**Robot vacuum cleaner: product brief**

**Who and why**
- Households with hard floors and short carpet that want the floor kept clean while they are out.
- It cleans alone, finds its dock and recharges.

**What it must do**
- Pick up crumbs, hair and fine dust over a strip at least 140 mm wide, with 300 Pa of suction, and reach dirt along skirting boards.
- Shine an ultraviolet lamp on the floor. Lamp and drives stop when the machine is lifted.
- Hold at least 0.2 litres of dirt, emptied without tools. The full container stays in when the machine is carried nose up.
- Let the owner take out whatever collects hair with one screwdriver.

**Targets**
- Body at most 380 mm across and 105 mm high, soft bristles excepted; at most 3.5 kg.
- Turns round inside an alcove 420 mm wide.
- At least 0.2 m/s; climbs rug edges 5 mm high.
- 14.4 V battery, 22 W mean draw, 1.2 hours on a charge.
- Notices furniture at a push of 5 N or less, and does not drive down stairs.
- Survives being picked up by one wheel.
- A 12 mm test finger can't touch the fan.

**Must fit**
- The existing dock: two contacts under the nose, each meeting a pad of 25 x 16 mm, 92 mm between centres; 38 kHz infrared beacon.
- The existing adapter: 24 V, 1 A, barrel plug 5.5 x 2.1 mm.

**Making**
- 50,000 a year.
- The maker is a plastics moulder that assembles small appliances by hand.
- Motors, cells and sensor modules are bought in. Assembly is bench work with screwdrivers.

**Design reasoning**

## What the brief turns into

At the 3.5 kg limit the machine weighs 34 N. Three cases size it: climbing a 5 mm edge, hanging from one wheel, and working within 22 W. I expect 3.0 kg, with about 11 N on each drive wheel, 4 N on the caster and the rest on the brush deck.

## A plan that turns in 420 mm

| Choice | Taken | Alternative | Why the alternative loses |
|---|---|---|---|
| Plan | Round, 340 x 343 mm | Square nose, same width | Its corners lie 250 mm from the turning centre and sweep 500 mm; the round body sweeps 368 mm |
| Pick-up | Rollers for coarse dirt, narrow nozzle for dust | Suction over the whole opening | 140 x 5 mm at 13 m/s is 9 l/s, over five times my flow; scaled from a 7 W fan, that passes 22 W |
| Wheels | Sprung arms | Fixed axles | If the body beaches, a fixed wheel hangs free, and it gives no sign of being lifted |
| Battery | 12 NiMH cells, 0.6 kg | 4 lithium cells, about 0.2 kg | They need cell protection and a voltage-limited charger, and take weight from ahead of the axle, where it balances the bin |

The pack stands ahead of the brush well, the bin behind it, and a wheel on each side.

## Wheels that rest on a stop

Each wheel hangs on a trailing gear case, 55.8 mm from pivot to axle, with its motor on the pivot. The arm swings 26°, which moves the axle 24 mm. In normal running it is pushed fully in, so ride height doesn't depend on a spring.

The spring, stretched by 41 mm at 0.11 N/mm, pulls 4.5 N at a 42.5 mm lever, or 3.4 N at the wheel. Traction tries to lift the body off the stops. That starts at (11 x 55.8 − 190) / 35.4 = 12 N, against 0.3 N m / 33.5 mm = 9 N at rated torque.

Three stages of 12:50 teeth give 72:1. A 5,200 rpm motor then turns the 67 mm tyre at about 70 rpm, or 0.25 m/s. A 5 mm edge needs 11 N x 17.6 mm = 0.19 N m of the rated 0.3. The last mesh carries 20 N: 20 / (4.8 x 0.6 x 0.3) = 23 MPa at the tooth root, and 39 MPa at peak torque. That needs a life test in nylon.

## Rollers that follow the floor

A bristle roller of 49 mm and a soft beater of 29 mm turn against each other in a hinged deck. The deck floats 5.5°, or 6 mm at the bristle roller, and glides on rails at its ends. The tufts cover about 170 mm and the beater's blades 164 mm.

Bristle tips at 840 rpm move at 2.2 m/s. That would carry a grain 0.24 m upward, so the chute can feed a high bin mouth.

One motor drives both rollers. I estimate 0.05 N m at the bristles and 0.01 at the beater on carpet. Referred to the bristle roller this is 0.068 N m, above the rated 0.055 but below the 0.11 peak. The brushes will slow there, and a current shunt detects a stall. But 0.068 / 0.055 is an overload of 24% for as long as the carpet lasts, so a stronger motor or more reduction must be chosen before release.

A side brush reaches about 14 mm past the bumper. Its gear motor gives 0.04 N m against an estimated 0.03 on carpet.

## Air only through a narrow gap

The fan draws between two rubber blades on the bin's door. Sixteen notches of 4 x 2 mm keep 128 mm² open when the front blade sinks to the floor. At 13 m/s that passes 1.7 l/s. The 39 mm impeller at 12,000 rpm has a tip speed of 24.5 m/s, and ½ρu² is 360 Pa, so 300 Pa is plausible but unproven.

Air rises through a filter above the door, so fine dust drops off it. A plain cross in the 23 mm fan eye would stop a 12 mm ball, but its openings pass one of 8.6 mm, and so the narrow tip of a jointed test finger. The eye therefore has a grid of 1.4 mm bars with gaps of 2.8 mm. A tip rounded to a radius of 2 mm sinks 2 − √(2² − 1.4²) = 0.6 mm between them, and the blades lie 2.4 mm down. The grid leaves 257 mm² open; 1.7 l/s passes that at 6.6 m/s, which costs up to 26 Pa.

## A bin that hangs from the shell

The bin slides on two acetal T-rails, and a keel steers it. Its mouth ends 19.5 mm above its floor: 118 cm² x 19.5 mm = 0.23 litres. Two spring leaves drop into grooves and hold it with an estimated 17 N; tolerance and friction spread that from 10 to 26 N. Two more leaves feed the fan.

## Touch, stairs and lamp

Two springs hold the bumper with 1.7 N, rising to 2.9 N at its full 4 mm; 1 mm works a light gate. V-ended slots turn a push on the flank backward. Four cliff sensors look down from the front half. None looks down behind, so the controller backs up only over the track that the machine has just driven forward, as the wheel encoders count it. Set down anew, it starts forward. Only out of the dock, where it may have been put by hand, does it back up without such a track, by 0.2 m at most; the manual asks for 1 m of level floor there. A vane on each wheel arm enters a light gate in the last 3° of drop and stops drives and lamp.

## Power and leads

14.4 V x 2.2 Ah is 31.7 Wh, or 1.44 h at 22 W. On a hard floor my budget is fan 7 W, rollers 8, wheels 3, side brush 1, lamp 1.5 and electronics 1.5. The main board lies over the brush well, with 15 plugs, 14 of them along its edges. Leads to the shell have loops that let the halves stand 120 mm apart. Loads, charging inputs and speaker have unlike plugs.

## What the main pieces are made of

At 50,000 a year moulds and progressive dies suit nearly everything.

| Pieces | Material | Process | What it asks of the shape |
|---|---|---|---|
| Shell, chassis, bumper, covers, bin, gear cases, trough | ABS | Injection moulding | Mostly 2 mm walls, draft; slides for side openings |
| Fascia, bumper window, bin door | PC | Injection moulding | Edge gates |
| Lamp window | Acrylic that passes UV-A | Injection moulding | Flat flange for bonding |
| Gears behind the pinions | Acetal and PA6 by turns | Injection moulding | Thin webs |
| Motor pinions | 42CrMo4 | Metal injection moulding | Bore reamed afterwards |
| Wheel axles, roller shafts | 11SMnPb30 | Turned; sawn hexagon bar with turned journal | Round seats, plain hexagon |
| Caster swivel and roller; stem | Acetal; C10C | Injection moulding; cold heading | Knurled stem |
| Tyres, nozzle lip, keypad | NR, EPDM, silicone | Compression moulding | Simple parting |
| Beater, filter frame | TPE | Injection moulding | Beater moulded over its shaft |
| Bristle core | ABS tube | Sawn, drilled | 124 tuft holes |
| Pads, leaves | Brass, bronze, 301 stainless | Stamping | Constant strip thickness |

Bought: motors, battery, sensors, lamp, bushes, pins, screws and tufts.

## Building and opening it

Wheel modules, deck and bin are built apart. Deck and modules drop into the chassis, covers close them, and the suspension springs are hooked on from the open inner side. The shell takes its panel, rails, leaves and bumper. Four screws from below join the halves; rollers, battery, side brush and bin follow. Not all of this is screwdriver work: bushes, pins and pinions are pressed in, encoder boards soldered, windows and foams glued, and the tufts need a tufting machine. Whether the maker takes on these steps or buys such pieces ready-made is still to be settled with him.

For the owner, one M3 screw frees a retainer. It slides 4.3 mm off the journals, and both rollers draw out of their gears.

## Check against the brief

| Target | Verdict |
|---|---|
| 380 mm across, 105 mm high | Met: 343 and about 92 mm |
| 3.5 kg | 3.0 kg estimated; to be weighed |
| 420 mm alcove | Met: 368 mm |
| 140 mm strip | Width met: 164 mm at the beater; pick-up to be tested |
| Skirting dirt | Brush reaches past the rim; pick-up to be tested |
| 300 Pa | To be tested |
| 0.2 litres, no tools | Met: 0.23 litres |
| Full bin stays in | Missed: up to 9 N pulls when full of sand, against 10 N at worst. A jolt in the hand uses that up, so a finger latch must lock the bin; its place, its spring and its catch on the bin have to be worked out |
| Hair collectors out with one screwdriver | Met for both rollers and the side brush; missed for the caster and drive wheels, which are cleaned in place. The caster must snap in, so that the screwdriver levers it out, and the springs and leads of the wheel modules must come loose from below, so that each module lifts out once its cover is unscrewed; the grip of the caster's snap and the way to each spring's hook and each plug have to be worked out, and whether an owner can hook the spring back on is to be tested |
| 0.2 m/s | Met: 0.25 m/s at rated speed |
| 5 mm rug edge | Missed at a slant: the side brush hub stands 3 mm off the floor. Head-on the caster lifts it first. The hub must sit 3 mm higher, 3 + 3 = 6 mm off the floor, in a recess of the underside, with its tufts set steeper to reach down; whether they still sweep well is to be tested. The recess would reach at least 3 mm into the right module cover and over the edge of its front screw, so all three have to be laid out anew |
| 14.4 V | Met: 12 cells x 1.2 V = 14.4 V |
| 22 W, 1.2 h | 1.44 h calculated for a hard floor; the higher draw on carpet has to be worked out; draw to be tested |
| 5 N touch | 2.9 N of spring force in front; flank friction to be tested |
| Stairs | To be tested; nothing watches behind when reversing, so the controller backs up only over track just driven forward. Whether a slipping wheel or a shove upsets that count is part of the test |
| Lifted by one wheel | Pivot stress about 5 MPa; cover that closes the pivot to be tested |
| Ultraviolet lamp | Met: a 1 W tube behind a 34 x 24 mm window |
| Lamp and drives off when lifted | Gates provided; to be tested |
| Test finger | Met: the tip of a jointed test finger sinks 0.6 mm into the fan eye's grid, and the blades lie 2.4 mm down; the loss of suction is to be tested |
| Dock and adapter | Pads (25 x 16 mm, 92 mm between centres) and socket (5.5 x 2.1 mm) match; homing to be tested |

There is no separate stop button; the main switch cuts all drives.

The model that follows doesn't yet have the bin's finger latch, the higher side brush hub, or a caster and wheel modules that the owner can take out. All of them hold up its release, since each alters a mould. So does the roller drive, until its stronger motor or greater reduction is chosen.

design.py (build123d, millimetres) builds the pieces and their assembly, and ends with product, the parts list, where each made piece names the folder of its shop programs. Its other words: bodies: what moves as one, the first standing still; joins: how the copies of a body hold; joints: a tree, each at 0 in the pose drawn; stops: copies that meet at the end of a range; couples: gears, screws, belts and cables; springs: their two ends; cables: drawn only; order: each copy with the way it comes from, and how far; show: about six seconds of the product at work; bends: pressed aside as the other moves; limbs: a latch, tab or flap that bends as part of its piece; yearly: how many are made in a year; spec: the ratings, loads, sizes and flows of such a product; drives: what moves each axis. Part 1 of 4:

FILE: design.py
"""Robot vacuum cleaner, lying on its top: z = 0 is the top face, +y is forward, +x is the robot's left."""

import math
from functools import cache

from build123d import *


# Mouldings in general
WALL = 2
DRAFT = 1
RIB_DRAFT = 0.6
SHUT_OFF = 3.2  # lean of a window's edges, where the mould's halves meet
RIB = 1.4
CORNER, THIN_CORNER, RIB_ROOT = WALL / 2, 0.8, WALL / 4  # radii of inside corners: between walls, between thin walls, and at the foot of a rib
SEAM = 0.3  # gap round a cover

# Screws: shank, length, pilot hole, clearance hole, boss
LARGE, LARGE_LONG, LARGE_PILOT, LARGE_CLEAR, LARGE_BOSS = 2.9, 9.5, 2.3, 3.3, 6
SMALL, SMALL_LONG, SMALL_PILOT, SMALL_CLEAR, SMALL_BOSS = 2.2, 6.5, 1.75, 2.6, 5.2
SHORT_LONG, SMALL_HEAD = 5, (4.2, 1.8)
WASHER_HEAD, WIDE_HEAD = 9, 12
SHOULDER = 5.6  # a post that a slot runs on, under a washer head
HEAD_WELL, SEAT_Z = 6.4, 74  # sunk heads of the underside's covers

# Body
UNDER_Z = 78
FLAT_R, RIM_R, NOSE_R = 148, 169, 164
RIM_Z, SEAM_Z = 64.5, 61.5
TAPER = 2.5  # of the side wall
TOP_EDGE = 6
TOP_WALL = 3
SIDE_END_Y = -1  # where the side wall ends and the bumper's gap begins
BRIM_Z = 10.5
BEVEL = math.atan2(UNDER_Z - RIM_Z, RIM_R - FLAT_R)

# Wells of the chassis
CEILING_Z = 20
WELL_X, WELL_FRONT, WELL_REAR = 112.5, 13, -75
ARM_WELL_X, ARM_WELL_FRONT, ARM_WELL_REAR = 135, 67.5, -32
TYRE_WELL_X, TYRE_WELL_IN, TYRE_WELL_FRONT, TYRE_WELL_REAR = 156.5, 128, 33, -46.5
ARCH_X, ARCH_ROOM = 131, 3.5  # the ceiling's arch over each tyre: its inner side, and its room round the tread
SILL_Z = 24  # low wall between brush well and bin
FENDER_AT, FENDER_Z, FENDER_SLOPE = (60, -12), 77.4, 60  # the bevel swells beside each tyre: the axis of that cone, its crest and its slope
FENDER_ARC, FENDER_BLUNT = 60, 1.2  # the arc that takes its edge off
COVER_FRONT = 70
COVER_SCREWS = [(57.6, 19.4), (98.5, 65)]
PILLAR, CORNER_PILLAR = (129.5, 74), (127, -93)
PILLAR_Z = 16  # where chassis and shell are screwed together
PILLAR_BORE = 7.6
PACK_PROPS, NOSE_PROP, PROP_GAP = [(43, 33), (43, 84)], (19, 126), 0.2  # posts between top shell and chassis, which bear a foot on the top
PEEP_HOLES = [(119, -37), (81, 77.5)]

# Battery: twelve sub-C cells (IEC HR23/43) with their straps, insulators and sleeve
PACK = (92.5, 69.5, 44.5)
PACK_Y = 53
HATCH_X, HATCH_REAR, HATCH_FRONT = 49.5, 18, 100
HATCH_SCREW = (55.7, 80)
HATCH_VENTS = (56.5, 64.5, 72.5)
HATCH_TAB_X = 25
FOAM_SIZE, FOAM, FOAM_SQUEEZE = (70, 22), 8, 2.5
PACK_Z = UNDER_Z - WALL - FOAM + FOAM_SQUEEZE - PACK[2]

# Sockets for the leads of the pack and of the deck's motor, so that both are changed from below
PACK_SOCKET, DECK_SOCKET = (-27, 93.8, 50), (-32, 8, CEILING_Z)
LEAD_SOCKET, LEAD_TAIL, LEAD_PLUG_TOP, LEAD_PITCH = (10, 5.6), 5.5, 14, 2.5

# Charging pads, lamp window and cliff sensors
PAD_AT, PAD_SIZE, PAD_T, PAD_FOOT = (46, 119), (25, 16), 0.5, 2.6
PAD_TABS, PAD_SLIT, PAD_BLADE = 11.6, 1.2, (2.8, 7)  # between two folded tabs stands a DIN 46244 blade of 2.8 x 0.5
LAMP_AT, LAMP_TURN, LAMP_OVAL = (78, 96), -38, (34, 24)
LAMP_EAR, LAMP_SEAT_Z = 17, 68
INVERTER_AT, INVERTER_TURN, INVERTER_EAR, INVERTER_Z = (112, 98), -49, 13, 64
CLIFF_R, CLIFF_ANGLES, CLIFF_LENS = 155.5, (19.5, 69.3), (22, 10)
CLIFF_EAR, CLIFF_SEAT_Z = 16, 64

# Wheel modules; z of their pieces runs outward from the gear case's inner face
CASE_X = 114
ARM_Y, ARM_Z, ARM_SLOPE, ARM_TRAVEL = 45.3, 53.3, 28, 26
FINE_MODULE, PINION_TEETH, WHEEL_TEETH, SHIFT = 0.6, 12, 50, 0.35
BACKLASH = 0.07  # taken off each gear's teeth
STAGE = FINE_MODULE * (PINION_TEETH + WHEEL_TEETH) / 2
ARM_LONG = 3 * STAGE
FACE, WEB_Z, PLANE_PITCH, FIRST_PLANE = 4, 2.2, 4.8, 2.6
CLUSTER_LONG = 9.2
GEAR_PIN, GEAR_PIN_LONG, GEAR_PIN_Z = 2, 16, (1, 2.7)
CASE_R, CASE_H, LID_R, LID_H = 18.5, 14.5, 20, 19
CASE_BOSSES = [(ARM_LONG + 16.8, y) for y in (11.8, -11.8)] + [(-12, y) for y in (16.6, -16.6)]
SLEEVE_R, TRUNNION = 16.2, 7
PIVOT_PLAY = 0.15
LUG_T, LUG_REAR, LUG_HOOK, LUG_VANE = 3, -9.5, (-6.2, -44), (-15.5, -30.5)  # the lug that carries the spring's hook and the gate's vane, from the pivot in y and z
LUG_SLOT = 26.5
SPRING_X, SPRING_Z, ARM_SPRING_LONG = CASE_X + CASE_H - LUG_T / 2, ARM_Z + LUG_HOOK[1], 61
ANCHOR_Y = ARM_Y + LUG_HOOK[0] - ARM_SPRING_LONG
HOOK_THROAT, HOOK_LONG, HOOK_HALF = 1.1, 3.1, 2.3
DROP_GATE_Y = ARM_Y + LUG_VANE[0] + 1.5  # the vane cuts the beam in the last 3 degrees of the drop, so lint in the gate stops the robot too
AXLE, AXLE_SEAT, AXLE_COLLAR, AXLE_FLAT, AXLE_PLAY = 5, 5.4, 5.8, 2.05, 0.03
AXLE_START, AXLE_END, AXLE_FLAT_FROM, AXLE_THREAD = 2.4, 33, 24.5, 6
OUTPUT_Z, OUTPUT_HUB, OUTPUT_WIDER = FIRST_PLANE + 2 * PLANE_PITCH, 4.65, 0.4
AXLE_BUSH = (5, 8, 4)
COLLAR_Z = WALL + AXLE_BUSH[2] + 0.1
HUB_R, HUB_FROM, HUB_TO, HUB_DISH, CAP_D, CAP_SPIGOT = 26.75, 20, 40, 37, 25, 21
TYRE_R, TREAD, TREAD_BARS, TREAD_BAR, TYRE_STRETCH = 33.5, 2.2, 22, 2.6, 0.8

# Can motors of the 365 and 385 sizes
MOTOR_D, MOTOR_BOSS, MOTOR_SHAFT, MOTOR_SCREW_PITCH = 27.7, 10, 2.3, 16
MOTOR_LONG, FAN_MOTOR_LONG = 37.8, 32.6

# Interference of bushes, of knurled and hexagon shafts, of pins, of the steel pinions, and of tufts. Each bush and plain pin is also shut in at both ends.
BUSH_PRESS, PRESS, PIN_PRESS, PINION_PRESS, TUFT_PRESS = 0.08, 0.05, 0.03, 0.01, 0.07
PINION_BORE = MOTOR_SHAFT - PINION_PRESS

# Brush deck; places are (y, z)
DECK_LEFT, DECK_RIGHT, DECK_X = -87, 95.7, 106.5
ROLLER_AT, ROLLER_R, CORE_D, CORE_BORE, ROLLER_FLANGE = (-45.5, 60), 24.5, 20, 12, 34
BEATER_AT, BEATER_R, BEATER_CORE, BEATER_FLANGE, BEATER_TURN = (-7, 69), 14.5, 13, 22, 29
BEATER_SLIT_PITCH = 37
ROLLER_ROOM, BEATER_ROOM = 26.3, 16.5
TROUGH_Z, TROUGH_REAR = ROLLER_AT[1] - ROLLER_ROOM, -70.5
CHUTE = 18  # the trough's roof leaves the roller at this slope, and the dirt flies along it over the bin's dam
DECK_PIVOT, KNUCKLE_X, KNUCKLE_D, KNUCKLE_LONG, DECK_FLOAT = (17.6, 62), 76, 4.4, 16, 5.5
RAIL = [(1, 83.5), (-65, 81)]
EAR, EAR_WIDE, EAR_DEEP, EAR_X = (TROUGH_REAR + 2, TROUGH_Z), 4, 6, 114.8  # the float's stops
DECK_MOTOR_AT = (-8, 36)
COARSE_MODULE, DECK_PINION, ROLLER_TEETH, BEATER_TEETH = 0.8, 22, 44, 24
DECK_CASE_H, DECK_LID_H, DECK_PLANE, DECK_FACE = 17.5, 19.5, 7.6, 5
TROUGH_SCREWS = [(-48, 27.6), (-33, 31), (4.3, 53)]
DECK_LID_SCREWS = [(-69.2, 43), (-27, 26.5), (-22, 75.5)]
RETAINER_SCREW, RETAINER_SEAT, RETAINER_LONG, INSERT = (101.3, -58), 58.5, 30, (3, 4, 5.7)  # an M3 screw in a brass insert
ROLLER_START, ROLLER_LONG = DECK_LEFT + 0.5, 181.6
HEX, SHAFT_DRIVE, JOURNAL, JOURNAL_LONG = 5, 8.5, 4, 4.5
SHAFT_LONG = SHAFT_DRIVE + ROLLER_LONG + 0.3 + JOURNAL_LONG
ROLLER_BUSH, GEAR_BUSH = (4, 8, 4), (10, 13, 4)
END_FLANGE = 2.5
BUSH_X, RETAINER_SLIDE = DECK_RIGHT + 0.25, 4.3  # the idle ends' bushes, and how far the retainer is drawn off the journals
TUFT_ROWS, TUFTS, TUFT_PITCH, TUFT_D, TUFT_TWIST, CORE_TURN = 4, 31, 5.5, 2.5, -7, 20

# Side brush and caster
SIDE_AT, SIDE_TURN, SIDE_Z, SIDE_REACH = (-99, 79), 5, 78.6, 60
SIDE_HUB_R, SIDE_HUB_H, SIDE_TUFT_Z, SIDE_TUFT_D, SIDE_TUFT_DEEP, SIDE_SQUARE = 10.5, 9, 5.5, 2.5, 4.5, 5
SIDE_RAKE, SIDE_FACET = 22, 10  # the tufts are set toward the floor, square to four facets of the hub
SIDE_DRIVE_Z, SIDE_DRIVE_EARS = 68, [(17, 7), (-19, 13)]
CASTER_Y, CASTER_WELL, CASTER_FLOOR, CASTER_TUBE_Z = 126, 48, 57.5, 48
CASTER_TRAIL, CASTER_Z, CASTER_R, CASTER_HUB, CASTER_WIDE, CASTER_PIN = 8.5, 80.5, 11, 13, 9.6, 2.5
STEM, STEM_SEAT, STEM_LONG, STEM_Z, STEM_KNURL, STEM_GROOVE = 3.9, 4.2, 20, 45, 7, (2.2, 3.2, 0.65)

# Bumper
BUMPER_Y, BUMPER_R, BUMPER_WALL, BUMPER_TRAVEL = 3.5, 170, 3, 4
BUMPER_FROM, BUMPER_TO, BUMPER_EDGE, FLANGE_R = 11, 66, 0.7, 155
WINDOW_FROM, WINDOW_TO, WINDOW_START, WINDOW_T = 17, 40, 13, 1.8
WINDOW_GATE, GATE_SINK = 9, 0.6  # the window's gate, and the pocket that its stub has in the bumper
BUMPER_POSTS, BUMPER_SWAY, BUMPER_CAM = [(147, 24), (70, 134)], 1.7, 50  # each slot ends in a V, which turns a push on the flank backward
BUMPER_SPRING, BUMPER_SPRING_LONG = (40, 152), 20
BUMPER_GATE, BUFFER_XS = (100, 106), (-100, -25, 25, 100)
RECEIVER_Y, RECEIVER_BOSS_Z, SENSOR_Z = 150, 6, 20
WALL_SENSOR_ANGLE, OBSTACLE_ANGLES = 160, (40, 70, 110, 140)
LOW_BOSS_Z = 6.2
GATE_EAR, GATE_TOWER, SENSOR_EAR = 6.5, (3.75, 4.375), 11.5

# Top and electrics
FASCIA_Y, FASCIA_R, FASCIA_T, FASCIA_BOSS_X = 62, 55, 1.5, 31
SPRUE_Y, SPRUE_DRILL, SPRUE_DEEP = 17, 5, 1.5  # the top shell's gate lies under the fascia, where a drill's point takes it off
KEY_XS, KEY_D, LAMP_ROW_Y = (-16, 0, 16), 11, 74
PANEL_SIZE, PANEL_Z, BOARD_T = (76, 34), 9.3, 1.6
BOARD_SIZE, BOARD_Y, BOARD_Z = (190, 70), -35, 15
BOARD_HOLES = [(x, y) for x in (-90, 90) for y in (-30, 30)] + [(12, 0)]
BOARD_EDGE_X, BOARD_FRONT, PLUG_Z = BOARD_SIZE[0] / 2, BOARD_Y + BOARD_SIZE[1] / 2, 11
# The main board's plugs: the middle of each mouth in the robot's x and y, and the way that it faces
PLUGS = {
    "speaker": (-75, BOARD_FRONT, 90), "right wheel": (-59, BOARD_FRONT, 90), "side brush": (-44, BOARD_FRONT, 90), "rollers": (-32, BOARD_FRONT, 90),
    "battery": (-18, BOARD_FRONT, 90), "panel": (2, BOARD_FRONT, 90), "pads": (20, BOARD_FRONT, 90), "bumper": (38, BOARD_FRONT, 90), "left wheel": (59, BOARD_FRONT, 90),
    "lamp": (75, BOARD_FRONT, 90), "right sensors": (-BOARD_EDGE_X, -20, 180), "socket": (-BOARD_EDGE_X, -37, 180), "switch": (-BOARD_EDGE_X, -50, 180),
    "left sensors": (BOARD_EDGE_X, -20, 0), "fan": (0, -55, -90),
}
SPEAKER_AT, SPEAKER_Z, SPEAKER_D = (-85, 42), 3.5, 28
INLET_ANGLE, SWITCH_Z, SOCKET_Z = 205, 44, 25

# Bin
BIN_X, BIN_FRONT, BIN_SHOULDER, BIN_CORNER, BIN_Z = 106.5, -77.5, -102, (124, -116), 9
BIN_GAP = 0.5
GRIP_X, GRIP_Y, GRIP_DEEP = 44, -147, 12
GUIDE_X, GUIDE_FRONT, GUIDE_KNEE, GUIDE_TIP = 64, -79, -133, -145  # two T-rails of the top shell, on which the bin hangs
GUIDE_NECK, GUIDE_HEAD, GUIDE_T, GUIDE_RISE, GUIDE_PLAY, GUIDE_ASIDE = 8, 16, 2.5, 3.2, 0.2, 0.8
GUIDE_TOP, GUIDE_SCREW_YS = BIN_Z + WALL + GUIDE_PLAY + GUIDE_T, (-88, -124)
KEEL, KEEL_Z = 2, 5.5  # steers the bin on its middle line, so that it can't cock
BIN_SCREWS = [(100.6, -122), (50.6, -148.5)]
MOUTH, DAM_Z = (-85, 93, 20.5), 40
PLATE_Z, PLATE_TOP, PLATE_FRONT_X = 59.5, 61.3, 98
GASKET, GASKET_SQUEEZE = 2, 0.6
SEAL, SEAL_SQUEEZE, SEAL_WIDE = 3, 1, 3
FILTER_Z, FILTER_T, FILTER_SQUEEZE, FILTER_BARB = 66, 2, 0.3, 0.7
FILTER_RIB_Y, FILTER_RIB_PITCH, FILTER_RIB_FAN = -103, 18.5, 8
FAN_ROOM_X, FAN_ROOM_Y = 39.5, -113
FAN_Y, FAN_Z, FAN_EYE, FAN_GRID, IMPELLER_R, BLADES = -141.5, 47, 23, 4.2, 19.5, 9
SCROLL_AT, SCROLL_R, SCROLL_END = (3.5, -143), 25.2, -162
SCROLL_SCREWS = [(-22.5, -130), (29.5, -130), (-23.5, -153)]
VENT_X, VENT_Z, VENT_SLOT = 35.5, 18, 1.8
VENT_ROWS = [(3, 32.5, 52.3), (3, 32.5, 48.7), (3, 32.5, 45.1), (3, 26, 41.5), (0, 21, 33.7), (0, 15.5, 30.1), (0, 10.5, 26.5)]
DOOR_Z, DOOR_TOP, HINGE_Y, HINGE_D, HINGE_PIN, HINGE_PIN_LONG = 73.7, 76.5, -137, 5.4, 2.5, 26
KNUCKLE_FROM, LUG_FROM, LUG_TO = 42.3, 55, 69
SEAL_Z = DOOR_Z - SEAL + SEAL_SQUEEZE
LEDGE_Z = SEAL_Z - WALL
LIP_SCREWS, LIP_T, LIP_COLLAR = [(x, -87.5) for x in (-91, 0, 91)], 1, (4.2, 0.8)
NOZZLE_Y, NOZZLE_WIDE, NOZZLE_SLOTS, NOZZLE_PITCH, NOZZLE_WEB = -82.6, 2, 8, 21.5, 2
LIP_X, LIP_BLADE, WEBS_Z, SKIRT_Z, WIPER_Z = 96, 1.2, 81.5, 86, 87.9  # the floor lies at 87.2 here
SKIRT_NOTCH = (4, 2)  # width and depth of the air ways in the front blade, two to a slot
CLAMP_Z, CLAMP_REAR = DOOR_TOP + LIP_COLLAR[1], -92
CATCH_X, CATCH_Y, CATCH_Z, BARB, BARB_RAMP = 100, -85.5, 64.2, 0.85, 50
FAN_HATCH_X, FAN_HATCH_FRONT, FAN_HATCH_REAR, HOOK_X = 39.7, -117.7, -146, 8
LATCH_X, LATCH_FRONT, LATCH_REAR, LATCH_Z, LATCH_TRAVEL, LATCH_BITE = 13, -146.4, -161, 68, 3, 2
LATCH_STEM_Y, LATCH_SPRING_X, LATCH_SPRING_LONG = -153, 8, 9.5
CONTACT_AT, DETENT_AT, LEAF_REACH, LEAF_FULCRUM, LEAF_TAIL = (27, -131), (85, -127), 29, 6, 4.2
CONTACT_LEAF, DETENT_LEAF = (8, 0.4, 2.82, 7), (8, 0.6, 3.45, 30)  # width, thickness, height of the hump, slope up to it
CONTACT_FREE, DETENT_FREE = 6, 12  # degrees that each is bent further than it sits
DETENT_DEEP, DETENT_FLANK, LEAF_RAMP = 0.9, 20, (8, 2.4)

# Coil springs: wire, outside diameter, coils, free length
ARM_COIL, BUMPER_COIL, LATCH_COIL = (0.6, 7, 46, 40), (0.4, 6, 10, 26), (0.4, 3.6, 11, 13)

CUT, KEEP = Mode.SUBTRACT, Mode.INTERSECT
LOW = (Align.CENTER, Align.CENTER, Align.MIN)


# Outlines and drafted features

def tan(degrees):
    return math.tan(math.radians(degrees))


def turned(point, degrees, about=(0, 0)):
    c, s = math.cos(math.radians(degrees)), math.sin(math.radians(degrees))
    x, y = point[0] - about[0], point[1] - about[1]
    return about[0] + x * c - y * s, about[1] + x * s + y * c


def bearing(a, b):
    return math.degrees(math.atan2(b[1] - a[1], b[0] - a[0]))


def crossing(a, from_a, b, from_b):
    """The point at given distances from a and b, right of the line from a to b."""
    apart = math.dist(a, b)
    angle = math.degrees(math.acos((from_a**2 + apart**2 - from_b**2) / (2 * from_a * apart)))
    return turned((a[0] + from_a, a[1]), bearing(a, b) - angle, a)


def pair(*points):
    """Each point, and its twin on the other side."""
    return [(side * p[0], *p[1:]) for p in points for side in (1, -1)]


def outline(*corners):
    """A face through corners (x, y) or (x, y, radius)."""
    points, marks = [Vector(*c[:2]) for c in corners], []
    for k, (corner, here) in enumerate(zip(corners, points)):
        back, on = (points[k - 1] - here).normalized(), (points[(k + 1) % len(points)] - here).normalized()
        radius, half = corner[2] if len(corner) > 2 else 0, math.acos(max(-1, back.dot(on))) / 2
        crown = here + (back + on).normalized() * (radius / math.sin(half) - radius) if radius else None
        reach = radius / math.tan(half) if radius else 0
        marks.append((here + back * reach, crown, here + on * reach))
    edges = []
    for (start, crown, end), following in zip(marks, marks[1:] + marks[:1]):
        if crown is not None:
            edges.append(Edge.make_three_point_arc(start, crown, end))
        if (following[0] - end).length > 1e-6:
            edges.append(Edge.make_line(end, following[0]))
    face = Face(Wire(edges))
    return face if face.normal_at().Z > 0 else -face


def symmetric(*half):
    return outline(*half, *[(-c[0], *c[1:]) for c in reversed(half)])


def rect(x0, x1, y0, y1, radius=0):
    return outline((x0, y0, radius), (x1, y0, radius), (x1, y1, radius), (x0, y1, radius))


def centred(wide, long, radius=0, at=(0, 0)):
    return rect(at[0] - wide / 2, at[0] + wide / 2, at[1] - long / 2, at[1] + long / 2, radius)


def disc(diameter, at=(0, 0)):
    return Face(Wire.make_circle(diameter / 2, Plane((*at, 0))))


def discs(diameter, places):
    return [disc(diameter, at) for at in places]


def crosses(wide, thick, places):
    return [centred(*size, at=at) for at in places for size in ((thick, wide), (wide, thick))]


def hexagon(flats):
    return outline(*[turned((flats / math.sqrt(3), 0), 60 * k) for k in range(6)])


def oval(long, wide):
    return Face(Wire([Edge.make_ellipse(long / 2, wide / 2)]))


def grown(face, by):
    face = Face(face.outer_wire().offset_2d(by, Kind.INTERSECTION))
    return face if face.normal_at().Z > 0 else -face


def twins(face):
    other = face.mirror(Plane.YZ)
    return [face, other if other.normal_at().Z > 0 else -other]


def tapered(face, z0, z1, draft=DRAFT):
    """The outline at z0, drawn to z1 and narrowing on the way."""
    way = Vector(0, 0, 1 if z1 > z0 else -1)
    solid = Solid.extrude(face.faces()[0].translate((0, 0, z0)), way * abs(z1 - z0))
    if not draft:
        return solid
    return solid.draft([f for f in solid.faces() if abs(f.normal_at().Z) < 0.01], Plane((0, 0, z0), z_dir=way), draft)


def sharp_edges(solid, hollow=True):
    """Where two faces meet at an angle: the inside corners, or the outside ones."""
    sides = {}
    for face in solid.faces():
        for edge in face.edges():
            sides.setdefault(edge, []).append((face.normal_at(edge @ 0.5), edge % 0.5))
    turns = {edge: met[0][0].cross(met[-1][0]).dot(met[0][1]) for edge, met in sides.items()}
    return ShapeList(edge for edge, turn in turns.items() if (-turn if hollow else turn) > 0.4)


def wall_corners(solid, area, length):
    """The inside corners, longer than length, in which two walls of more than that area meet."""
    walls = [set(face.edges()) for face in solid.faces() if face.area > area]
    return [edge for edge in sharp_edges(solid) if edge.length > length and sum(edge in wall for wall in walls) == 2]


def level_with(edges, z):
    return [edge for edge in edges if all(abs((edge @ at).Z - z) < 0.01 for at in (0, 0.5, 1))]


def within(edges, x, y, z):
    """Those that lie wholly in a box, or in its twin on the other side."""
    boxes = [(edge, edge.bounding_box()) for edge in edges]
    return [edge for edge, b in boxes if any(x[0] < low and high < x[1] for low, high in ((b.min.X, b.max.X), (-b.max.X, -b.min.X)))
            and y[0] < b.min.Y and b.max.Y < y[1] and z[0] < b.min.Z and b.max.Z < z[1]]


def eased(solid, mouth, radius=CORNER):
    """With its outside corners rounded, but for those of its end at z = mouth."""
    edges = sharp_edges(solid, hollow=False)
    return solid.solid().fillet(radius, list(edges - ShapeList(level_with(edges, mouth))))


def coved(solid, radius=CORNER):
    """With its inside corners rounded."""
    return solid.solid().fillet(radius, sharp_edges(solid))


def tub(face, z0, z1, radius=CORNER, draft=DRAFT):
    """The room within a moulding's walls, open at z0, with round corners."""
    return eased(tapered(face, z0, z1, draft), z0, radius)


def pad(faces, z0, z1, draft=DRAFT, mode=Mode.ADD):
    add([tapered(f, z0, z1, draft) for f in (faces if isinstance(faces, list) else [faces])], mode=mode)


def pocket(faces, z0, z1, draft=DRAFT):
    pad(faces, z0, z1, draft, CUT)


def holes(diameter, places, z0, z1):
    pocket(discs(diameter, places), z0, z1, 0)


def pilots(diameter, places, z0, z1):
    """Deep holes, which narrow from z0 on so that their pins draw."""
    pocket(discs(diameter, places), z0, z1, RIB_DRAFT)


def seats(diameter, places, z0, z1, lead=0.4):
    """Straight holes for a close fit, with a lead-in at z0."""
    holes(diameter, places, z0, z1)
    pocket(discs(diameter + 2 * lead, places), z0, z0 + math.copysign(lead, z1 - z0), 45)


def across(face, x0, x1):
    """An outline in (y, z), drawn along x."""
    return Solid.extrude(Plane.YZ.offset(x0) * face.faces()[0], (x1 - x0, 0, 0))


def lengthwise(face, y0, y1):
    """An outline in (x, z), drawn along y."""
    return Solid.extrude(Plane.XZ.offset(-y0) * face.faces()[0], (0, y1 - y0, 0))


def revolved(*corners):
    """A section in (radius, z), turned about z."""
    return Solid.revolve(Plane.XZ * outline(*corners), 360, Axis.Z)


def teeth(module, count, shift=0):
    """An involute gear of 20 degrees, with a tooth on +x."""
    pitch, pressure = module * count / 2, math.radians(20)
    base, root, tip = pitch * math.cos(pressure), pitch - (1.25 - shift) * module, pitch + (1 + shift) * module
    thick = module * (math.pi / 2 + 2 * shift * math.tan(pressure)) - BACKLASH

    def flank(radius, side, k):
        roll = math.acos(min(1, base / radius))
        half = thick / (2 * pitch) + math.tan(pressure) - pressure - math.tan(roll) + roll
        return turned((radius, 0), side * math.degrees(half) + 360 * k / count)

    foot, edges = max(root, base), []
    for k in range(count):
        for side in (-1, 1):
            edges.append(Edge.make_three_point_arc(*[flank(r, side, k) for r in (foot, (foot + tip) / 2, tip)]))
            if root < foot:
                edges.append(Edge.make_line(flank(root, side, k), flank(foot, side, k)))
        edges += [Edge.make_line(flank(tip, -1, k), flank(tip, 1, k)), Edge.make_line(flank(root, 1, k), flank(root, -1, k + 1))]
    face = Face(Wire(edges))
    return face if face.normal_at().Z > 0 else -face


def meshed(turn, count, line, other):
    """How far a gear is turned, to mesh with one that is turned so; line runs from that one to it."""
    return line + 180 - 180 / other - (turn - line) * count / other


# The skin

@cache
def underside(depth=0):
    """All within the flat and the bevel of the underside, so deep under them."""
    edge = FLAT_R - depth * math.tan(BEVEL / 2)
    return revolved((0, 0), (RIM_R + 8, 0), (RIM_R + 8, UNDER_Z - depth - (RIM_R + 8 - edge) * math.tan(BEVEL)), (edge, UNDER_Z - depth), (0, UNDER_Z - depth))


def wall_radius(z):
    return RIM_R - (SEAM_Z - z) * tan(TAPER)


@cache
def side_wall(depth=0):
    """All within the top face and the side wall, so deep under them."""
    edge = TOP_EDGE - depth
    corner = [(wall_radius(depth) - depth, depth, edge)]
    if depth >= WALL:  # inside, the round edge is a plain chamfer
        corner = [(wall_radius(depth) - depth - 0.7 * edge, depth), (wall_radius(depth + 0.7 * edge) - depth, depth + 0.7 * edge)]
    return revolved((0, depth), *corner, (wall_radius(UNDER_Z) - depth, UNDER_Z), (0, UNDER_Z))


def bay(gap=0, front=BIN_FRONT):
    """The bin's plan, run out past the rim."""
    slope = (BIN_CORNER[1] - BIN_SHOULDER) / (BIN_CORNER[0] - BIN_X)
    far = (BIN_CORNER[0] + 20, BIN_CORNER[1] + 20 * slope)
    plan = symmetric((BIN_X, front), (BIN_X, BIN_SHOULDER), far, (far[0], -190))
    return grown(plan, gap) if gap else plan


def bin_envelope(gap=0):
    """The bin's flanks, with their round edges next to the top shell."""
    solid = tapered(bay(gap), SEAM_Z, BIN_Z - gap, RIB_DRAFT)
    low = solid.edges().group_by(Axis.Z)[0]
    return solid.fillet(3.5 + gap, [e for e in low if -135 < e.center().Y < BIN_FRONT - 5])


# Chassis and its covers

def wells():
    return symmetric((WELL_X, WELL_FRONT), (WELL_X, ARM_WELL_FRONT), (ARM_WELL_X, ARM_WELL_FRONT), (ARM_WELL_X, TYRE_WELL_FRONT),
                     (TYRE_WELL_X, TYRE_WELL_FRONT, 2.5), (TYRE_WELL_X, TYRE_WELL_REAR, 2.5), (TYRE_WELL_IN, TYRE_WELL_REAR), (TYRE_WELL_IN, ARM_WELL_REAR),
                     (WELL_X, ARM_WELL_REAR), (WELL_X, WELL_REAR + 10), (WELL_X + 4, WELL_REAR + 10), (WELL_X + 4, WELL_REAR))


def module_cover_outline():
    return outline((HATCH_X + SEAM, WELL_FRONT), (WELL_X, WELL_FRONT), (WELL_X, ARM_Y + 1.7), (ARM_WELL_X, ARM_Y + 1.7), (ARM_WELL_X, ARM_Y - 8.5),
                   (ARM_WELL_X + 6, ARM_Y - 8.5), (ARM_WELL_X + 5, ARM_Y + 7), (ARM_WELL_X + 1.2, ARM_Y + 9), (ARM_WELL_X + 1.2, COVER_FRONT - 1.3),
                   (WELL_X + 2, COVER_FRONT - 1.3), (WELL_X, COVER_FRONT), (HATCH_X + SEAM, COVER_FRONT))


def hatch_outline(gap=0):
    x, y = HATCH_SCREW
    return symmetric((HATCH_X + gap, HATCH_REAR - gap), (HATCH_X + gap, y - 6.2 - gap), (x + 6.2 + gap, y - 6.2 - gap, 6 + gap),
                     (x + 6.2 + gap, y + 6.2 + gap, 6 + gap), (HATCH_X + gap, y + 6.2 + gap), (HATCH_X + gap, HATCH_FRONT + 1.5 * gap, 7 + gap))


def corner_outline(gap=0):
    """The plate at each rear corner, beside the bin."""
    inner, front = BIN_X + BIN_GAP - 3 * gap, BIN_FRONT + BIN_GAP + gap
    plan = outline((inner, front), (145.5 + gap, front, 3 + gap), (135 + gap, -96, 60), (120.4 + gap / 2, -114 - gap * 2), (inner, BIN_SHOULDER - 1 - 3 * gap))
    return plan - bay(BIN_GAP - 3 * gap)


def battery_well(wall=0):
    """With a bay for the pack's plug, and open toward the brush well's wall, where the hatch's tabs pass."""
    x, y, z = PACK_SOCKET
    solid = tub(rect(-PACK[0] / 2 - 1.4 - wall, PACK[0] / 2 + 1.4 + wall, 0, PACK_Y + PACK[1] / 2 + 1.4 + wall, 2.5 + wall), UNDER_Z, PACK_Z - wall, CORNER + wall)
    solid += tub(rect(x - 13 - wall, x + 13 + wall, PACK_Y, y + 5 + wall, 2 + wall), UNDER_Z, z - wall, CORNER + wall)
    if wall:
        solid = coved(solid)
    return solid - across(outline((HATCH_REAR - SEAM, 90), (HATCH_REAR - SEAM, UNDER_Z - WALL), (HATCH_REAR + 8, 20), (-5, 20), (-5, 90)), -60, 60)


def saddle(radius):
    """A notch for a pivot of the wheel arm, in (y, z): round at its foot, and flared toward the underside."""
    point = ARM_Z - radius / math.sin(math.radians(SHUT_OFF))
    flare = (90 - point) * tan(SHUT_OFF)
    return outline((ARM_Y, point, radius), (ARM_Y + flare, 90), (ARM_Y - flare, 90))


def chassis_notches():
    """The opening toward the bin, and the saddles of both wheel arms."""
    saddles = [across(saddle(radius + PIVOT_PLAY), x0, x1) & tapered(rect(x0, x1, 0, 100), UNDER_Z + 1, CEILING_Z, SHUT_OFF)
               for radius, x0, x1 in ((SLEEVE_R, WELL_X - 6.3, WELL_X + 4), (TRUNNION / 2, ARM_WELL_X - 4, ARM_WELL_X + 3.9))]
    mouth = tapered(rect(-BIN_X - 4, BIN_X + 4, WELL_REAR - 8, WELL_REAR + 6), UNDER_Z + 1, SILL_Z, SHUT_OFF)
    return [mouth, *saddles, *[s.mirror(Plane.YZ) for s in saddles]]


def pillar_ways():
    """Where the corner covers' pillars pass through the chassis."""
    return [tapered(face, UNDER_Z, SEAM_Z, SHUT_OFF) for face in discs(PILLAR_BORE + 6.4, pair(CORNER_PILLAR))]


def axle_at(swing=0):
    return turned((ARM_Y - ARM_LONG, ARM_Z), swing - ARM_SLOPE, (ARM_Y, ARM_Z))


def cliff_places():
    """Each sensor's ear lies toward the middle of its side's pair."""
    sides = [(CLIFF_ANGLES[0], 90), (CLIFF_ANGLES[1], -90), (180 - CLIFF_ANGLES[1], 90), (180 - CLIFF_ANGLES[0], -90)]
    return [Location((*turned((CLIFF_R, 0), angle), 0), angle + turn) for angle, turn in sides]


def cliff_openings():
    return [tapered(place * centred(CLIFF_LENS[0] + 0.2, CLIFF_LENS[1] + 0.2, 3), CLIFF_SEAT_Z, UNDER_Z, -SHUT_OFF) for place in cliff_places()]


def spot(place, x, y=0):
    return tuple((place * Pos(x, y)).position)[:2]


LAMP_PLACE, INVERTER_PLACE = Location((*LAMP_AT, 0), LAMP_TURN), Location((*INVERTER_AT, 0), INVERTER_TURN)
LAMP_SCREWS = [spot(LAMP_PLACE, 0, side * LAMP_EAR) for side in (1, -1)]
INVERTER_SCREWS = [spot(INVERTER_PLACE, side * INVERTER_EAR) for side in (1, -1)]
CLIFF_SCREWS = [spot(place, CLIFF_EAR) for place in cliff_places()]
SIDE_DRIVE_SCREWS = [(SIDE_AT[0] + x, SIDE_AT[1] + y) for x, y in SIDE_DRIVE_EARS]
BOARD_SCREWS = [(-x, BOARD_Y + y) for x, y in BOARD_HOLES]
DROP_GATE_SCREWS = pair((SPRING_X, DROP_GATE_Y - GATE_EAR))


def pad_slots(at, turn=0):
    """Where the tabs and blades of a contact pad pass through the wall."""
    return [Location((*at, 0), turn) * centred(1.3, PAD_TABS + 0.8, at=(side * (PAD_SIZE[0] / 2 + 0.8), 0)) for side in (1, -1)]


def chassis_plan(depth=0):
    """The nose stands back from the rim, to leave the bumper its travel."""
    return (disc(2 * (RIM_R - depth)) & rect(-200, 200, -200, SIDE_END_Y - depth)) + disc(2 * (NOSE_R - depth)) - bay(BIN_GAP + depth)


def fenders(depth=0):
    """The swell of the bevel along the outer edge of each tyre's well, so deep under its face."""
    crest, high = TYRE_WELL_X + 0.3 - FENDER_AT[0] - depth / math.sin(math.radians(FENDER_SLOPE)), FENDER_Z - SEAM_Z
    cone = Pos(*FENDER_AT) * revolved((0, FENDER_Z), (crest, FENDER_Z), (crest + high / tan(FENDER_SLOPE), SEAM_Z), (0, SEAM_Z))
    plan = rect(TYRE_WELL_X - 1 + 1.5 * depth, RIM_R + 1, TYRE_WELL_REAR - 1 + 1.5 * depth, TYRE_WELL_FRONT)
    arc = across(disc(2 * FENDER_ARC, (FENDER_AT[1], FENDER_Z - FENDER_BLUNT - FENDER_ARC)), TYRE_WELL_IN, RIM_R + 2)
    swell = cone & arc & tapered(plan, SEAM_Z, UNDER_Z) & tapered(chassis_plan(depth + 0.4), SEAM_Z, UNDER_Z + 1)
    return [swell, swell.mirror(Plane.YZ)]


def tyre_well_coves():
    """Round the corners in which the end walls of each tyre's well meet the bevel."""
    span = tapered(rect(TYRE_WELL_X - 13, TYRE_WELL_X - 2.5, TYRE_WELL_REAR - 3, TYRE_WELL_FRONT + 3), SEAM_Z, UNDER_Z, 0) & underside(1)
    walls = (span - underside(WALL)) + (span & tapered(grown(wells(), WALL), UNDER_Z, SEAM_Z))
    coves = coved(walls, RIB_ROOT) - tapered(grown(wells(), 1), UNDER_Z, SEAM_Z)
    return [*coves.solids(), *[cove.mirror(Plane.YZ) for cove in coves.solids()]]


def tyre_arches(wall=0):
    """The ceiling is arched over each tyre, which keeps its room there when the loaded arm leans on its stop."""
    drum = across(disc(2 * (TYRE_R + ARCH_ROOM + wall), axle_at(ARM_TRAVEL)), TYRE_WELL_IN - WALL, RIM_R)
    arch = drum & tapered(rect(ARCH_X - wall, TYRE_WELL_X + wall, -RIM_R, RIM_R), UNDER_Z, 0) & tapered(centred(400, 400), SILL_Z, 0, 0)
    arch = eased(arch, SILL_Z, CORNER + wall if wall else THIN_CORNER)
    return [arch, arch.mirror(Plane.YZ)]


def hook_corners(y, z, way):
    """A hook for a spring's loop, in (y, z): the spring ends at that point, and lies toward way."""
    corners = [(0, HOOK_HALF), (HOOK_LONG, HOOK_HALF), (HOOK_LONG, -HOOK_HALF), (HOOK_THROAT, -HOOK_HALF), (HOOK_THROAT, 0.3), (0, 0.3)]
    return [(y + way * along, z + up) for along, up in corners]


def anchor_windows():
    """Over each spring's hook, so that the mould can form it."""
    window = rect(SPRING_X - LUG_T / 2 - 0.1, SPRING_X + LUG_T / 2 + 0.1, ANCHOR_Y - 0.1, ANCHOR_Y + HOOK_LONG + 0.2)
    return [tapered(face, SPRING_Z + HOOK_HALF, CEILING_Z, -SHUT_OFF) for face in twins(window)]


def make_chassis():
    inside = UNDER_Z - WALL
    sunk = pair(*COVER_SCREWS, HATCH_SCREW)
    covers = twins(grown(module_cover_outline(), SEAM))
    cradles = [centred(KNUCKLE_LONG + 1, KNUCKLE_D + 0.8, at=at) for at in pair((KNUCKLE_X, DECK_PIVOT[0]))]
    small_bosses = [(LAMP_SCREWS, LAMP_SEAT_Z), (INVERTER_SCREWS, INVERTER_Z), (CLIFF_SCREWS, CLIFF_SEAT_Z), (SIDE_DRIVE_SCREWS, SIDE_DRIVE_Z)]
    skin = underside() & tapered(chassis_plan(), SEAM_Z, UNDER_Z + 1)
    with BuildPart() as inner:  # all that stands behind the skin
        add(eased(coved(tapered(grown(wells(), WALL), UNDER_Z, CEILING_Z - WALL)), UNDER_Z, WALL + RIB_ROOT))
        add([battery_well(WALL), *tyre_arches(WALL)])
        pad([grown(c, WALL - 0.5) for c in covers], UNDER_Z, inside - WALL, 0)
        pad(grown(hatch_outline(SEAM), WALL - 0.2) & rect(-70, 70, HATCH_REAR + 0.3, 120), UNDER_Z, inside - WALL, 0)
        pad([grown(c, WALL) for c in cradles], inside, DECK_PIVOT[1] - KNUCKLE_D / 2 - WALL)
        pad(discs(13.4, sunk), inside, SEAT_Z - 1.6, 0)
        pad(discs(LARGE_BOSS + 0.4, sunk), SEAT_Z, SEAT_Z - 10.5)
        pad(disc(CASTER_WELL + 2 * WALL, (0, CASTER_Y)), UNDER_Z, CASTER_FLOOR - WALL)
        pad(disc(8.4, (0, CASTER_Y)), CASTER_FLOOR, CASTER_TUBE_Z)
        pad(crosses(9, 2.4, pair(NOSE_PROP)), CASTER_FLOOR - 1, TOP_WALL + PROP_GAP, RIB_DRAFT)
        pad(discs(PILLAR_BORE + 3.6, pair(PILLAR)), UNDER_Z, PILLAR_Z - 1.5, RIB_DRAFT)
        pad([centred(8, 4, at=(x, y - 4.5)) for x, y in pair(PILLAR)], UNDER_Z, CEILING_Z + CORNER)
        for places, z in small_bosses:
            pad(discs(SMALL_BOSS + 0.4, places), UNDER_Z, z)
        pad(discs(LARGE_BOSS, BOARD_SCREWS), CEILING_Z - 1, BOARD_Z)
        add([(underside(1) - underside(2 * WALL)) & tapered(face, SEAM_Z, UNDER_Z, 0) for face in twins(corner_outline(1.8).face())])
        add(underside(0.5) & (skin + tapered(disc(2 * RIM_R), 0, SEAM_Z, 0)), mode=KEEP)
    with BuildPart() as chassis:
        add(skin)
        add([*fenders(), tapered(disc(CASTER_WELL + 6, (0, CASTER_Y)), SEAM_Z, UNDER_Z)])
        add([underside(WALL) & tapered(chassis_plan(WALL), SEAM_Z, UNDER_Z), *fenders(WALL)], mode=CUT)
        add(inner.part)
        add([tub(wells(), UNDER_Z, CEILING_Z), *tyre_arches(), battery_well(), *chassis_notches()], mode=CUT)
        pad(twins(rect(10, 10 + RIB + 0.4, WELL_FRONT + 1, HATCH_REAR - SEAM - 0.1)), inside, PACK_Z + 20, RIB_DRAFT)  # behind the pack
        pocket([*covers, hatch_outline(SEAM)], UNDER_Z, inside, 0)
        pocket(discs(10.2, sunk), inside, SEAT_Z, 0)
        pilots(LARGE_PILOT, sunk, SEAT_Z, SEAT_Z - 9.3)
        pocket(twins(rect(60, WELL_X - WALL, ARM_Y - 17, ARM_Y + 15)), inside, SEAT_Z - 1.7, 0)  # the wheel motors go in here
        add([tub(c, inside, DECK_PIVOT[1] - 0.6, RIB_ROOT) & tapered(c, inside, DECK_PIVOT[1], 0) for c in cradles], mode=CUT)
        for x in (KNUCKLE_X, -KNUCKLE_X):
            add(across(disc(KNUCKLE_D + 2 * PIVOT_PLAY, DECK_PIVOT), x - KNUCKLE_LONG / 2 - 0.2, x + KNUCKLE_LONG / 2 + 0.2), mode=CUT)
            pocket(rect(x - 3.7, x + 3.7, WELL_FRONT - 2, DECK_PIVOT[0]), inside, DECK_PIVOT[1] - 2)
        add([tapered(face, SEAM_Z, UNDER_Z + 1, 0) - underside(WALL + 0.1) for face in twins(corner_outline(SEAM).face())], mode=CUT)
        add(pillar_ways(), mode=CUT)
        pocket(twins(rect(BIN_X, EAR_X + 0.7, BIN_FRONT - 1, WELL_REAR + 1)), UNDER_Z, inside - 0.1, 0)

        # caster well and screw pillars, each with its three-cornered sink
        add(tub(disc(CASTER_WELL, (0, CASTER_Y)), UNDER_Z, CASTER_FLOOR, THIN_CORNER), mode=CUT)
        holes(STEM + 0.2, [(0, CASTER_Y)], CASTER_FLOOR, CASTER_TUBE_Z)
        add([tub(bore, UNDER_Z, PILLAR_Z + WALL, 0.3, RIB_DRAFT) for bore in discs(PILLAR_BORE, pair(PILLAR))], mode=CUT)
        holes(LARGE_CLEAR, pair(PILLAR), PILLAR_Z + WALL, PILLAR_Z)
        holes(LARGE_BOSS + 0.3, pair(PILLAR), PILLAR_Z - 1.5, PILLAR_Z)
        add([tapered(face, SEAM_Z, UNDER_Z + 1, 0) - underside(0.8) for face in twins(outline((139.5, 70, 1), (126, 85, 2), (121.5, 70, 1)))], mode=CUT)

        # buffers that take a kick on the bumper's free edge
        reach = disc(2 * (BUMPER_R - BUMPER_WALL - (BUMPER_TO - SEAM_Z) * tan(TAPER) - 0.04), (0, BUMPER_Y - BUMPER_TRAVEL)) - disc(2 * NOSE_R - 2)
        pad([(reach & rect(x - 2, x + 2, 0, 200)).face() for x in BUFFER_XS], SEAM_Z, SEAM_Z + 2.5, 0)

        # openings of the nose
        for at in pair(PAD_AT):
            pocket(centred(PAD_SIZE[0] + 3.2, PAD_SIZE[1] + 0.4, at=at), UNDER_Z, UNDER_Z - PAD_T, 0)
            pocket(pad_slots(at), UNDER_Z, inside, 0)
        pocket(LAMP_PLACE * centred(LAMP_OVAL[0] + 4, LAMP_OVAL[1] + 4, 1), UNDER_Z, UNDER_Z - 0.2, 0)
        pocket(LAMP_PLACE * oval(*LAMP_OVAL), UNDER_Z, inside, 0)
        add(cliff_openings(), mode=CUT)
        holes(9, [SIDE_AT], UNDER_Z, inside)
        holes(3, pair(*PEEP_HOLES), UNDER_Z, UNDER_Z - 0.8)
        for places, z in small_bosses:
            pilots(SMALL_PILOT, places, z, z + SMALL_LONG + 4 * (places is INVERTER_SCREWS))
        holes(SMALL_PILOT, BOARD_SCREWS, BOARD_Z, CEILING_Z)

        # on the wells' ceiling: the arms' stops, the slots whose rear ends stop their drop, the springs' hooks and the light gates
        stop_y, stop_z = axle_at(ARM_TRAVEL)
        pad(twins(rect(CASE_X + 1, CASE_X + 7.3, stop_y - 1.3, stop_y + 1.3)), CEILING_Z, stop_z - CASE_R + (CASE_H - 7) * tan(DRAFT))
        pocket(twins(rect(SPRING_X - LUG_T / 2 - 0.7, SPRING_X + LUG_T / 2 + 0.7, ARM_Y + LUG_REAR + 0.04, ARM_Y + LUG_REAR + LUG_SLOT)), CEILING_Z, CEILING_Z - WALL, 0)
        pad(twins(rect(SPRING_X - 4, SPRING_X + 4, ANCHOR_Y - 3.2, ANCHOR_Y + 0.08)), CEILING_Z - WALL, SPRING_Z + 0.3, RIB_DRAFT)
        hook = across(outline((ANCHOR_Y - 1, SPRING_Z + HOOK_HALF), *hook_corners(ANCHOR_Y, SPRING_Z, 1)[1:-1], (ANCHOR_Y - 1, SPRING_Z + 0.3)), -RIM_R, RIM_R)
        add([hook & tapered(centred(LUG_T, 20, at=at), SPRING_Z + HOOK_HALF, 0) for at in pair((SPRING_X, ANCHOR_Y))])
        add(anchor_windows(), mode=CUT)
        pad(discs(SMALL_BOSS, DROP_GATE_SCREWS), CEILING_Z, CEILING_Z + 2.6)
        holes(SMALL_PILOT, DROP_GATE_SCREWS, CEILING_Z - WALL, CEILING_Z + 2.6)
        pocket([centred(GATE_TOWER[0] + 0.5, 6.5, at=at) for at in pair(*[(SPRING_X + x, DROP_GATE_Y) for x in (GATE_TOWER[1], -GATE_TOWER[1])])], CEILING_Z + CORNER, CEILING_Z - WALL, 0)
        for x, y, z in (PACK_SOCKET, DECK_SOCKET):
            pocket(centred(LEAD_SOCKET[0] + 0.3, LEAD_SOCKET[1] + 0.3, at=(x, y)), z, z - WALL - CORNER, 0)
        pocket(centred(LEAD_SOCKET[0] + 3.4, LEAD_SOCKET[1] + 1.8, at=DECK_SOCKET[:2]), CEILING_Z + CORNER, CEILING_Z, 0)  # seat of the socket's flange

        # round roots of the wells' walls
        roots = wall_corners(chassis.part, 500, 20)
        straight = [e for e in roots if e.geom_type == GeomType.LINE]
        fillet(straight + [e for e in roots if math.hypot(e.center().X, e.center().Y - CASTER_Y) < CASTER_WELL / 2 + 2 * WALL], THIN_CORNER)

        # round roots of the props, bosses, cradles, hooks and stops, and of the walls beside the bin
        corners, (pivot_y, pivot_z) = sharp_edges(chassis.part), DECK_PIVOT
        roots = level_with(corners, CASTER_FLOOR - WALL) + [e for e in level_with(corners, inside) if e.is_closed]
        in_cradles = within(corners, (KNUCKLE_X - 9, KNUCKLE_X + 9), (pivot_y - 2.7, pivot_y + 3), (pivot_z - 3, UNDER_Z))
        roots += [e for e in within(corners, (HATCH_X - 2.5, KNUCKLE_X + 11), (WELL_FRONT + 1, pivot_y + 5), (pivot_z - 5, inside - 1)) if e not in in_cradles]
        roots += level_with(within(corners, (SPRING_X - 5, SPRING_X + 5), (ANCHOR_Y - 4, ANCHOR_Y + 2), (0, SEAM_Z)), CEILING_Z - WALL)
        roots += level_with(within(corners, (CASE_X, CASE_X + 8), (stop_y - 2, stop_y + 2), (0, SEAM_Z)), CEILING_Z)
        roots += within(corners, (BIN_X + 2.5, BIN_CORNER[0]), (BIN_CORNER[1], WELL_REAR + 1), (SEAM_Z - 1, inside - 1))
        fillet(roots, RIB_ROOT)
        add(tyre_well_coves())
    return chassis.part

def sunk_screws(places):
    """Cups in a cover, which sink the heads of its screws."""
    pad(discs(9.6, places), UNDER_Z - 1, SEAT_Z, 0)
    holes(HEAD_WELL, places, UNDER_Z, SEAT_Z + 1.4)
    holes(LARGE_CLEAR, places, SEAT_Z + 1.4, SEAT_Z)


def make_battery_hatch():
    inside = UNDER_Z - WALL
    with BuildPart() as hatch:
        pad(hatch_outline(), UNDER_Z, inside, 0)
        sunk_screws(pair(HATCH_SCREW))
        pocket([centred(34, 1.7, 0.8, (0, y)) for y in HATCH_VENTS], UNDER_Z, inside, 0)
        pad(twins(rect(FOAM_SIZE[0] / 2 + 2.8, FOAM_SIZE[0] / 2 + 2.8 + RIB, HATCH_REAR + 6, 85)), inside, PACK_Z + PACK[2] + 1)  # ribs over the pack
        for x in (HATCH_TAB_X, -HATCH_TAB_X):  # tabs that hook under the chassis
            add(across(outline((HATCH_REAR + 2, inside), (HATCH_REAR + 2, inside - 1.8), (HATCH_REAR - 2.2, inside - 1.8), (HATCH_REAR - 2.2, inside - 0.7),
                               (HATCH_REAR - 1, inside - 0.1), (HATCH_REAR, inside - 0.1), (HATCH_REAR, inside)), x - 6, x + 6))
    return hatch.part


def make_battery_foam():
    # Holds the pack on the floor of its well
    with BuildPart() as foam:
        with BuildSketch():
            RectangleRounded(*FOAM_SIZE, 3)
        extrude(amount=FOAM)
    return foam.part


def make_module_cover(side=1):
    inside = UNDER_Z - WALL
    with BuildPart() as cover:
        pad(module_cover_outline(), UNDER_Z, inside, 0)
        sunk_screws(COVER_SCREWS)
        # blades that close the arm's two saddles and the deck's cradle
        for radius, x0, x1, z in ((SLEEVE_R, WELL_X - 1.9, WELL_X, ARM_Z + 6), (TRUNNION / 2, ARM_WELL_X, ARM_WELL_X + 2.2, ARM_Z + 2)):
            blade = tapered(rect(x0, x1, 0, 100), inside, z, RIB_DRAFT + 0.3) & across(saddle(radius - PIVOT_PLAY), x0 - 1, x1 + 1)
            add(blade - across(disc(2 * (radius + PIVOT_PLAY), (ARM_Y, ARM_Z)), x0 - 1, x1 + 1))
        # a thicker finger and two ribs carry the outer saddle when the robot is lifted by a wheel
        rear = ARM_Y + 1.7
        pad(outline((WELL_X - 6, rear), (CASE_X + CASE_H - 2, rear), (CASE_X + CASE_H - 0.5, rear + 3.2), (ARM_WELL_X - 2, rear + 3.2), (ARM_WELL_X - 2, rear + 12.5),
                    (WELL_X - 6, rear + 12.5)), inside, inside - 1.8, 0)
        pad([rect(63, WELL_X - 1, y, y + RIB + 0.2) for y in (rear, rear + 9)], inside, inside - 4.7)
        pad([centred(1.8, KNUCKLE_D, at=(KNUCKLE_X + x, DECK_PIVOT[0])) for x in (-5.8, 5.8)], inside, DECK_PIVOT[1] + KNUCKLE_D / 2 + PIVOT_PLAY)
        if side < 0:
            mirror(about=Plane.YZ, mode=Mode.REPLACE)
    return cover.part


def make_corner_cover(side=1):
    stop_y, stop_z = turned(EAR, -DECK_FLOAT, DECK_PIVOT)
    leg_x = DECK_X + RETAINER_SLIDE + 0.8, EAR_X + 0.4
    with BuildPart() as cover:
        pad([corner_outline().face(), rect(*leg_x, BIN_FRONT, stop_y + 1.2), rect(DECK_X + 1.6, leg_x[1], BIN_FRONT, WELL_REAR + 1)], UNDER_Z, SEAM_Z, 0)
        add(underside(WALL), mode=CUT)
        pad(disc(PILLAR_BORE + 4.6, CORNER_PILLAR), UNDER_Z, PILLAR_Z - 1.5, RIB_DRAFT)
        pad(rect(*leg_x, stop_y - 2.4, stop_y + 1.2), UNDER_Z - WALL, stop_z + 0.2, RIB_DRAFT)  # ends the deck's float
        add(underside(), mode=KEEP)
        pocket(disc(PILLAR_BORE + 1, CORNER_PILLAR), UNDER_Z, PILLAR_Z + WALL, RIB_DRAFT)
        holes(LARGE_CLEAR, [CORNER_PILLAR], PILLAR_Z + WALL, PILLAR_Z)
        holes(LARGE_BOSS + 0.3, [CORNER_PILLAR], PILLAR_Z - 1.5, PILLAR_Z)
        if side < 0:
            mirror(about=Plane.YZ, mode=Mode.REPLACE)
    return cover.part


def pad_tab_tip():
    """The z of a tab's end before it is folded."""
    return -WALL + 3 * PAD_T - math.pi * 0.75 * PAD_T - PAD_FOOT


def make_contact_pad(folded=True):
    """Its face lies on z = 0. At each end two tabs are folded over behind the wall, and a blade stands between them for the lead's receptacle."""
    half, t = PAD_SIZE[0] / 2, PAD_T
    out, low, blade, tip = half + 2 * t, -WALL - t, PAD_BLADE[0] / 2, pad_tab_tip()
    ends = [(out, low, 2 * t), (out - PAD_FOOT, low), (out - PAD_FOOT, low + t), (out - t, low + t, t)] if folded else [(out, tip), (out - t, tip)]

    def leg(ends, y0, y1):
        return lengthwise(outline((half - 1, 0), (out, 0, 2 * t), *ends, (out - t, -t, t), (half - 1, -t)), y0, y1)

    with BuildPart() as contact:
        pad(centred(*PAD_SIZE, 0.6), 0, -t, 0)
        add([leg(ends, side * (blade + PAD_SLIT), side * PAD_TABS / 2) for side in (1, -1)])
        add(leg([(x, -WALL - PAD_BLADE[1]) for x in (out, out - t)], -blade, blade))
        mirror(about=Plane.YZ)
    return contact.part


def make_lamp_window():
    """Of an acrylic that passes UV-A. Its flange lies on z = 0; the grid spreads the light."""
    long, wide = LAMP_OVAL
    with BuildPart() as window:
        pad(oval(long - 0.4, wide - 0.4), 0, 0.9, 0)
        pad(centred(long + 3, wide + 3, 8), 0, -1.2, 0)
        grid = [centred(0.6, wide + 2, at=(x, 0)) for x in range(-12, 13, 4)] + [centred(long + 2, 0.6, at=(0, y)) for y in range(-8, 9, 4)]
        pocket(grid, 0.9, 0.65, 0)
    return window.part


# Top shell and bumper

def inlet_plane(z):
    """On the flat of the side wall that takes the switch and the socket."""
    out = Vector(*turned((1, 0), INLET_ANGLE), 0)
    return Plane(out * (wall_radius(z) - 0.35) + Vector(0, 0, z), x_dir=Vector(0, 0, 1).cross(out), z_dir=out - Vector(0, 0, tan(TAPER)))


def leaf_screws():
    return pair((CONTACT_AT[0], CONTACT_AT[1] + LEAF_REACH), (DETENT_AT[0], DETENT_AT[1] + LEAF_REACH))


def inlet_openings():
    socket = (disc(12.2) & centred(14, 11.2)).face()
    middle = inlet_plane((SWITCH_Z + SOCKET_Z) / 2)
    return [inlet_plane(SWITCH_Z).location * tapered(centred(13.5, 8.5), 1, -WALL - 0.02, 0), inlet_plane(SOCKET_Z).location * tapered(socket, 1, -WALL - 0.02, 0),
            Solid.extrude(middle * centred(19, 38, 2), (*turned((60, 0), INLET_ANGLE), 0))]


def grip_outline(by=0):
    return rect(-GRIP_X - by, GRIP_X + by, -180, GRIP_Y + by, 3 + by)


def keel_way(wall=0):
    """Flared at the rear, where the bin comes in."""
    half = KEEL / 2 + GUIDE_PLAY + wall
    return symmetric((half, BIN_FRONT - 0.3 + wall), (half, GRIP_Y + 13), (half + 6, GRIP_Y - 1))


GUIDE_SCREWS = pair(*[(GUIDE_X, y) for y in GUIDE_SCREW_YS])
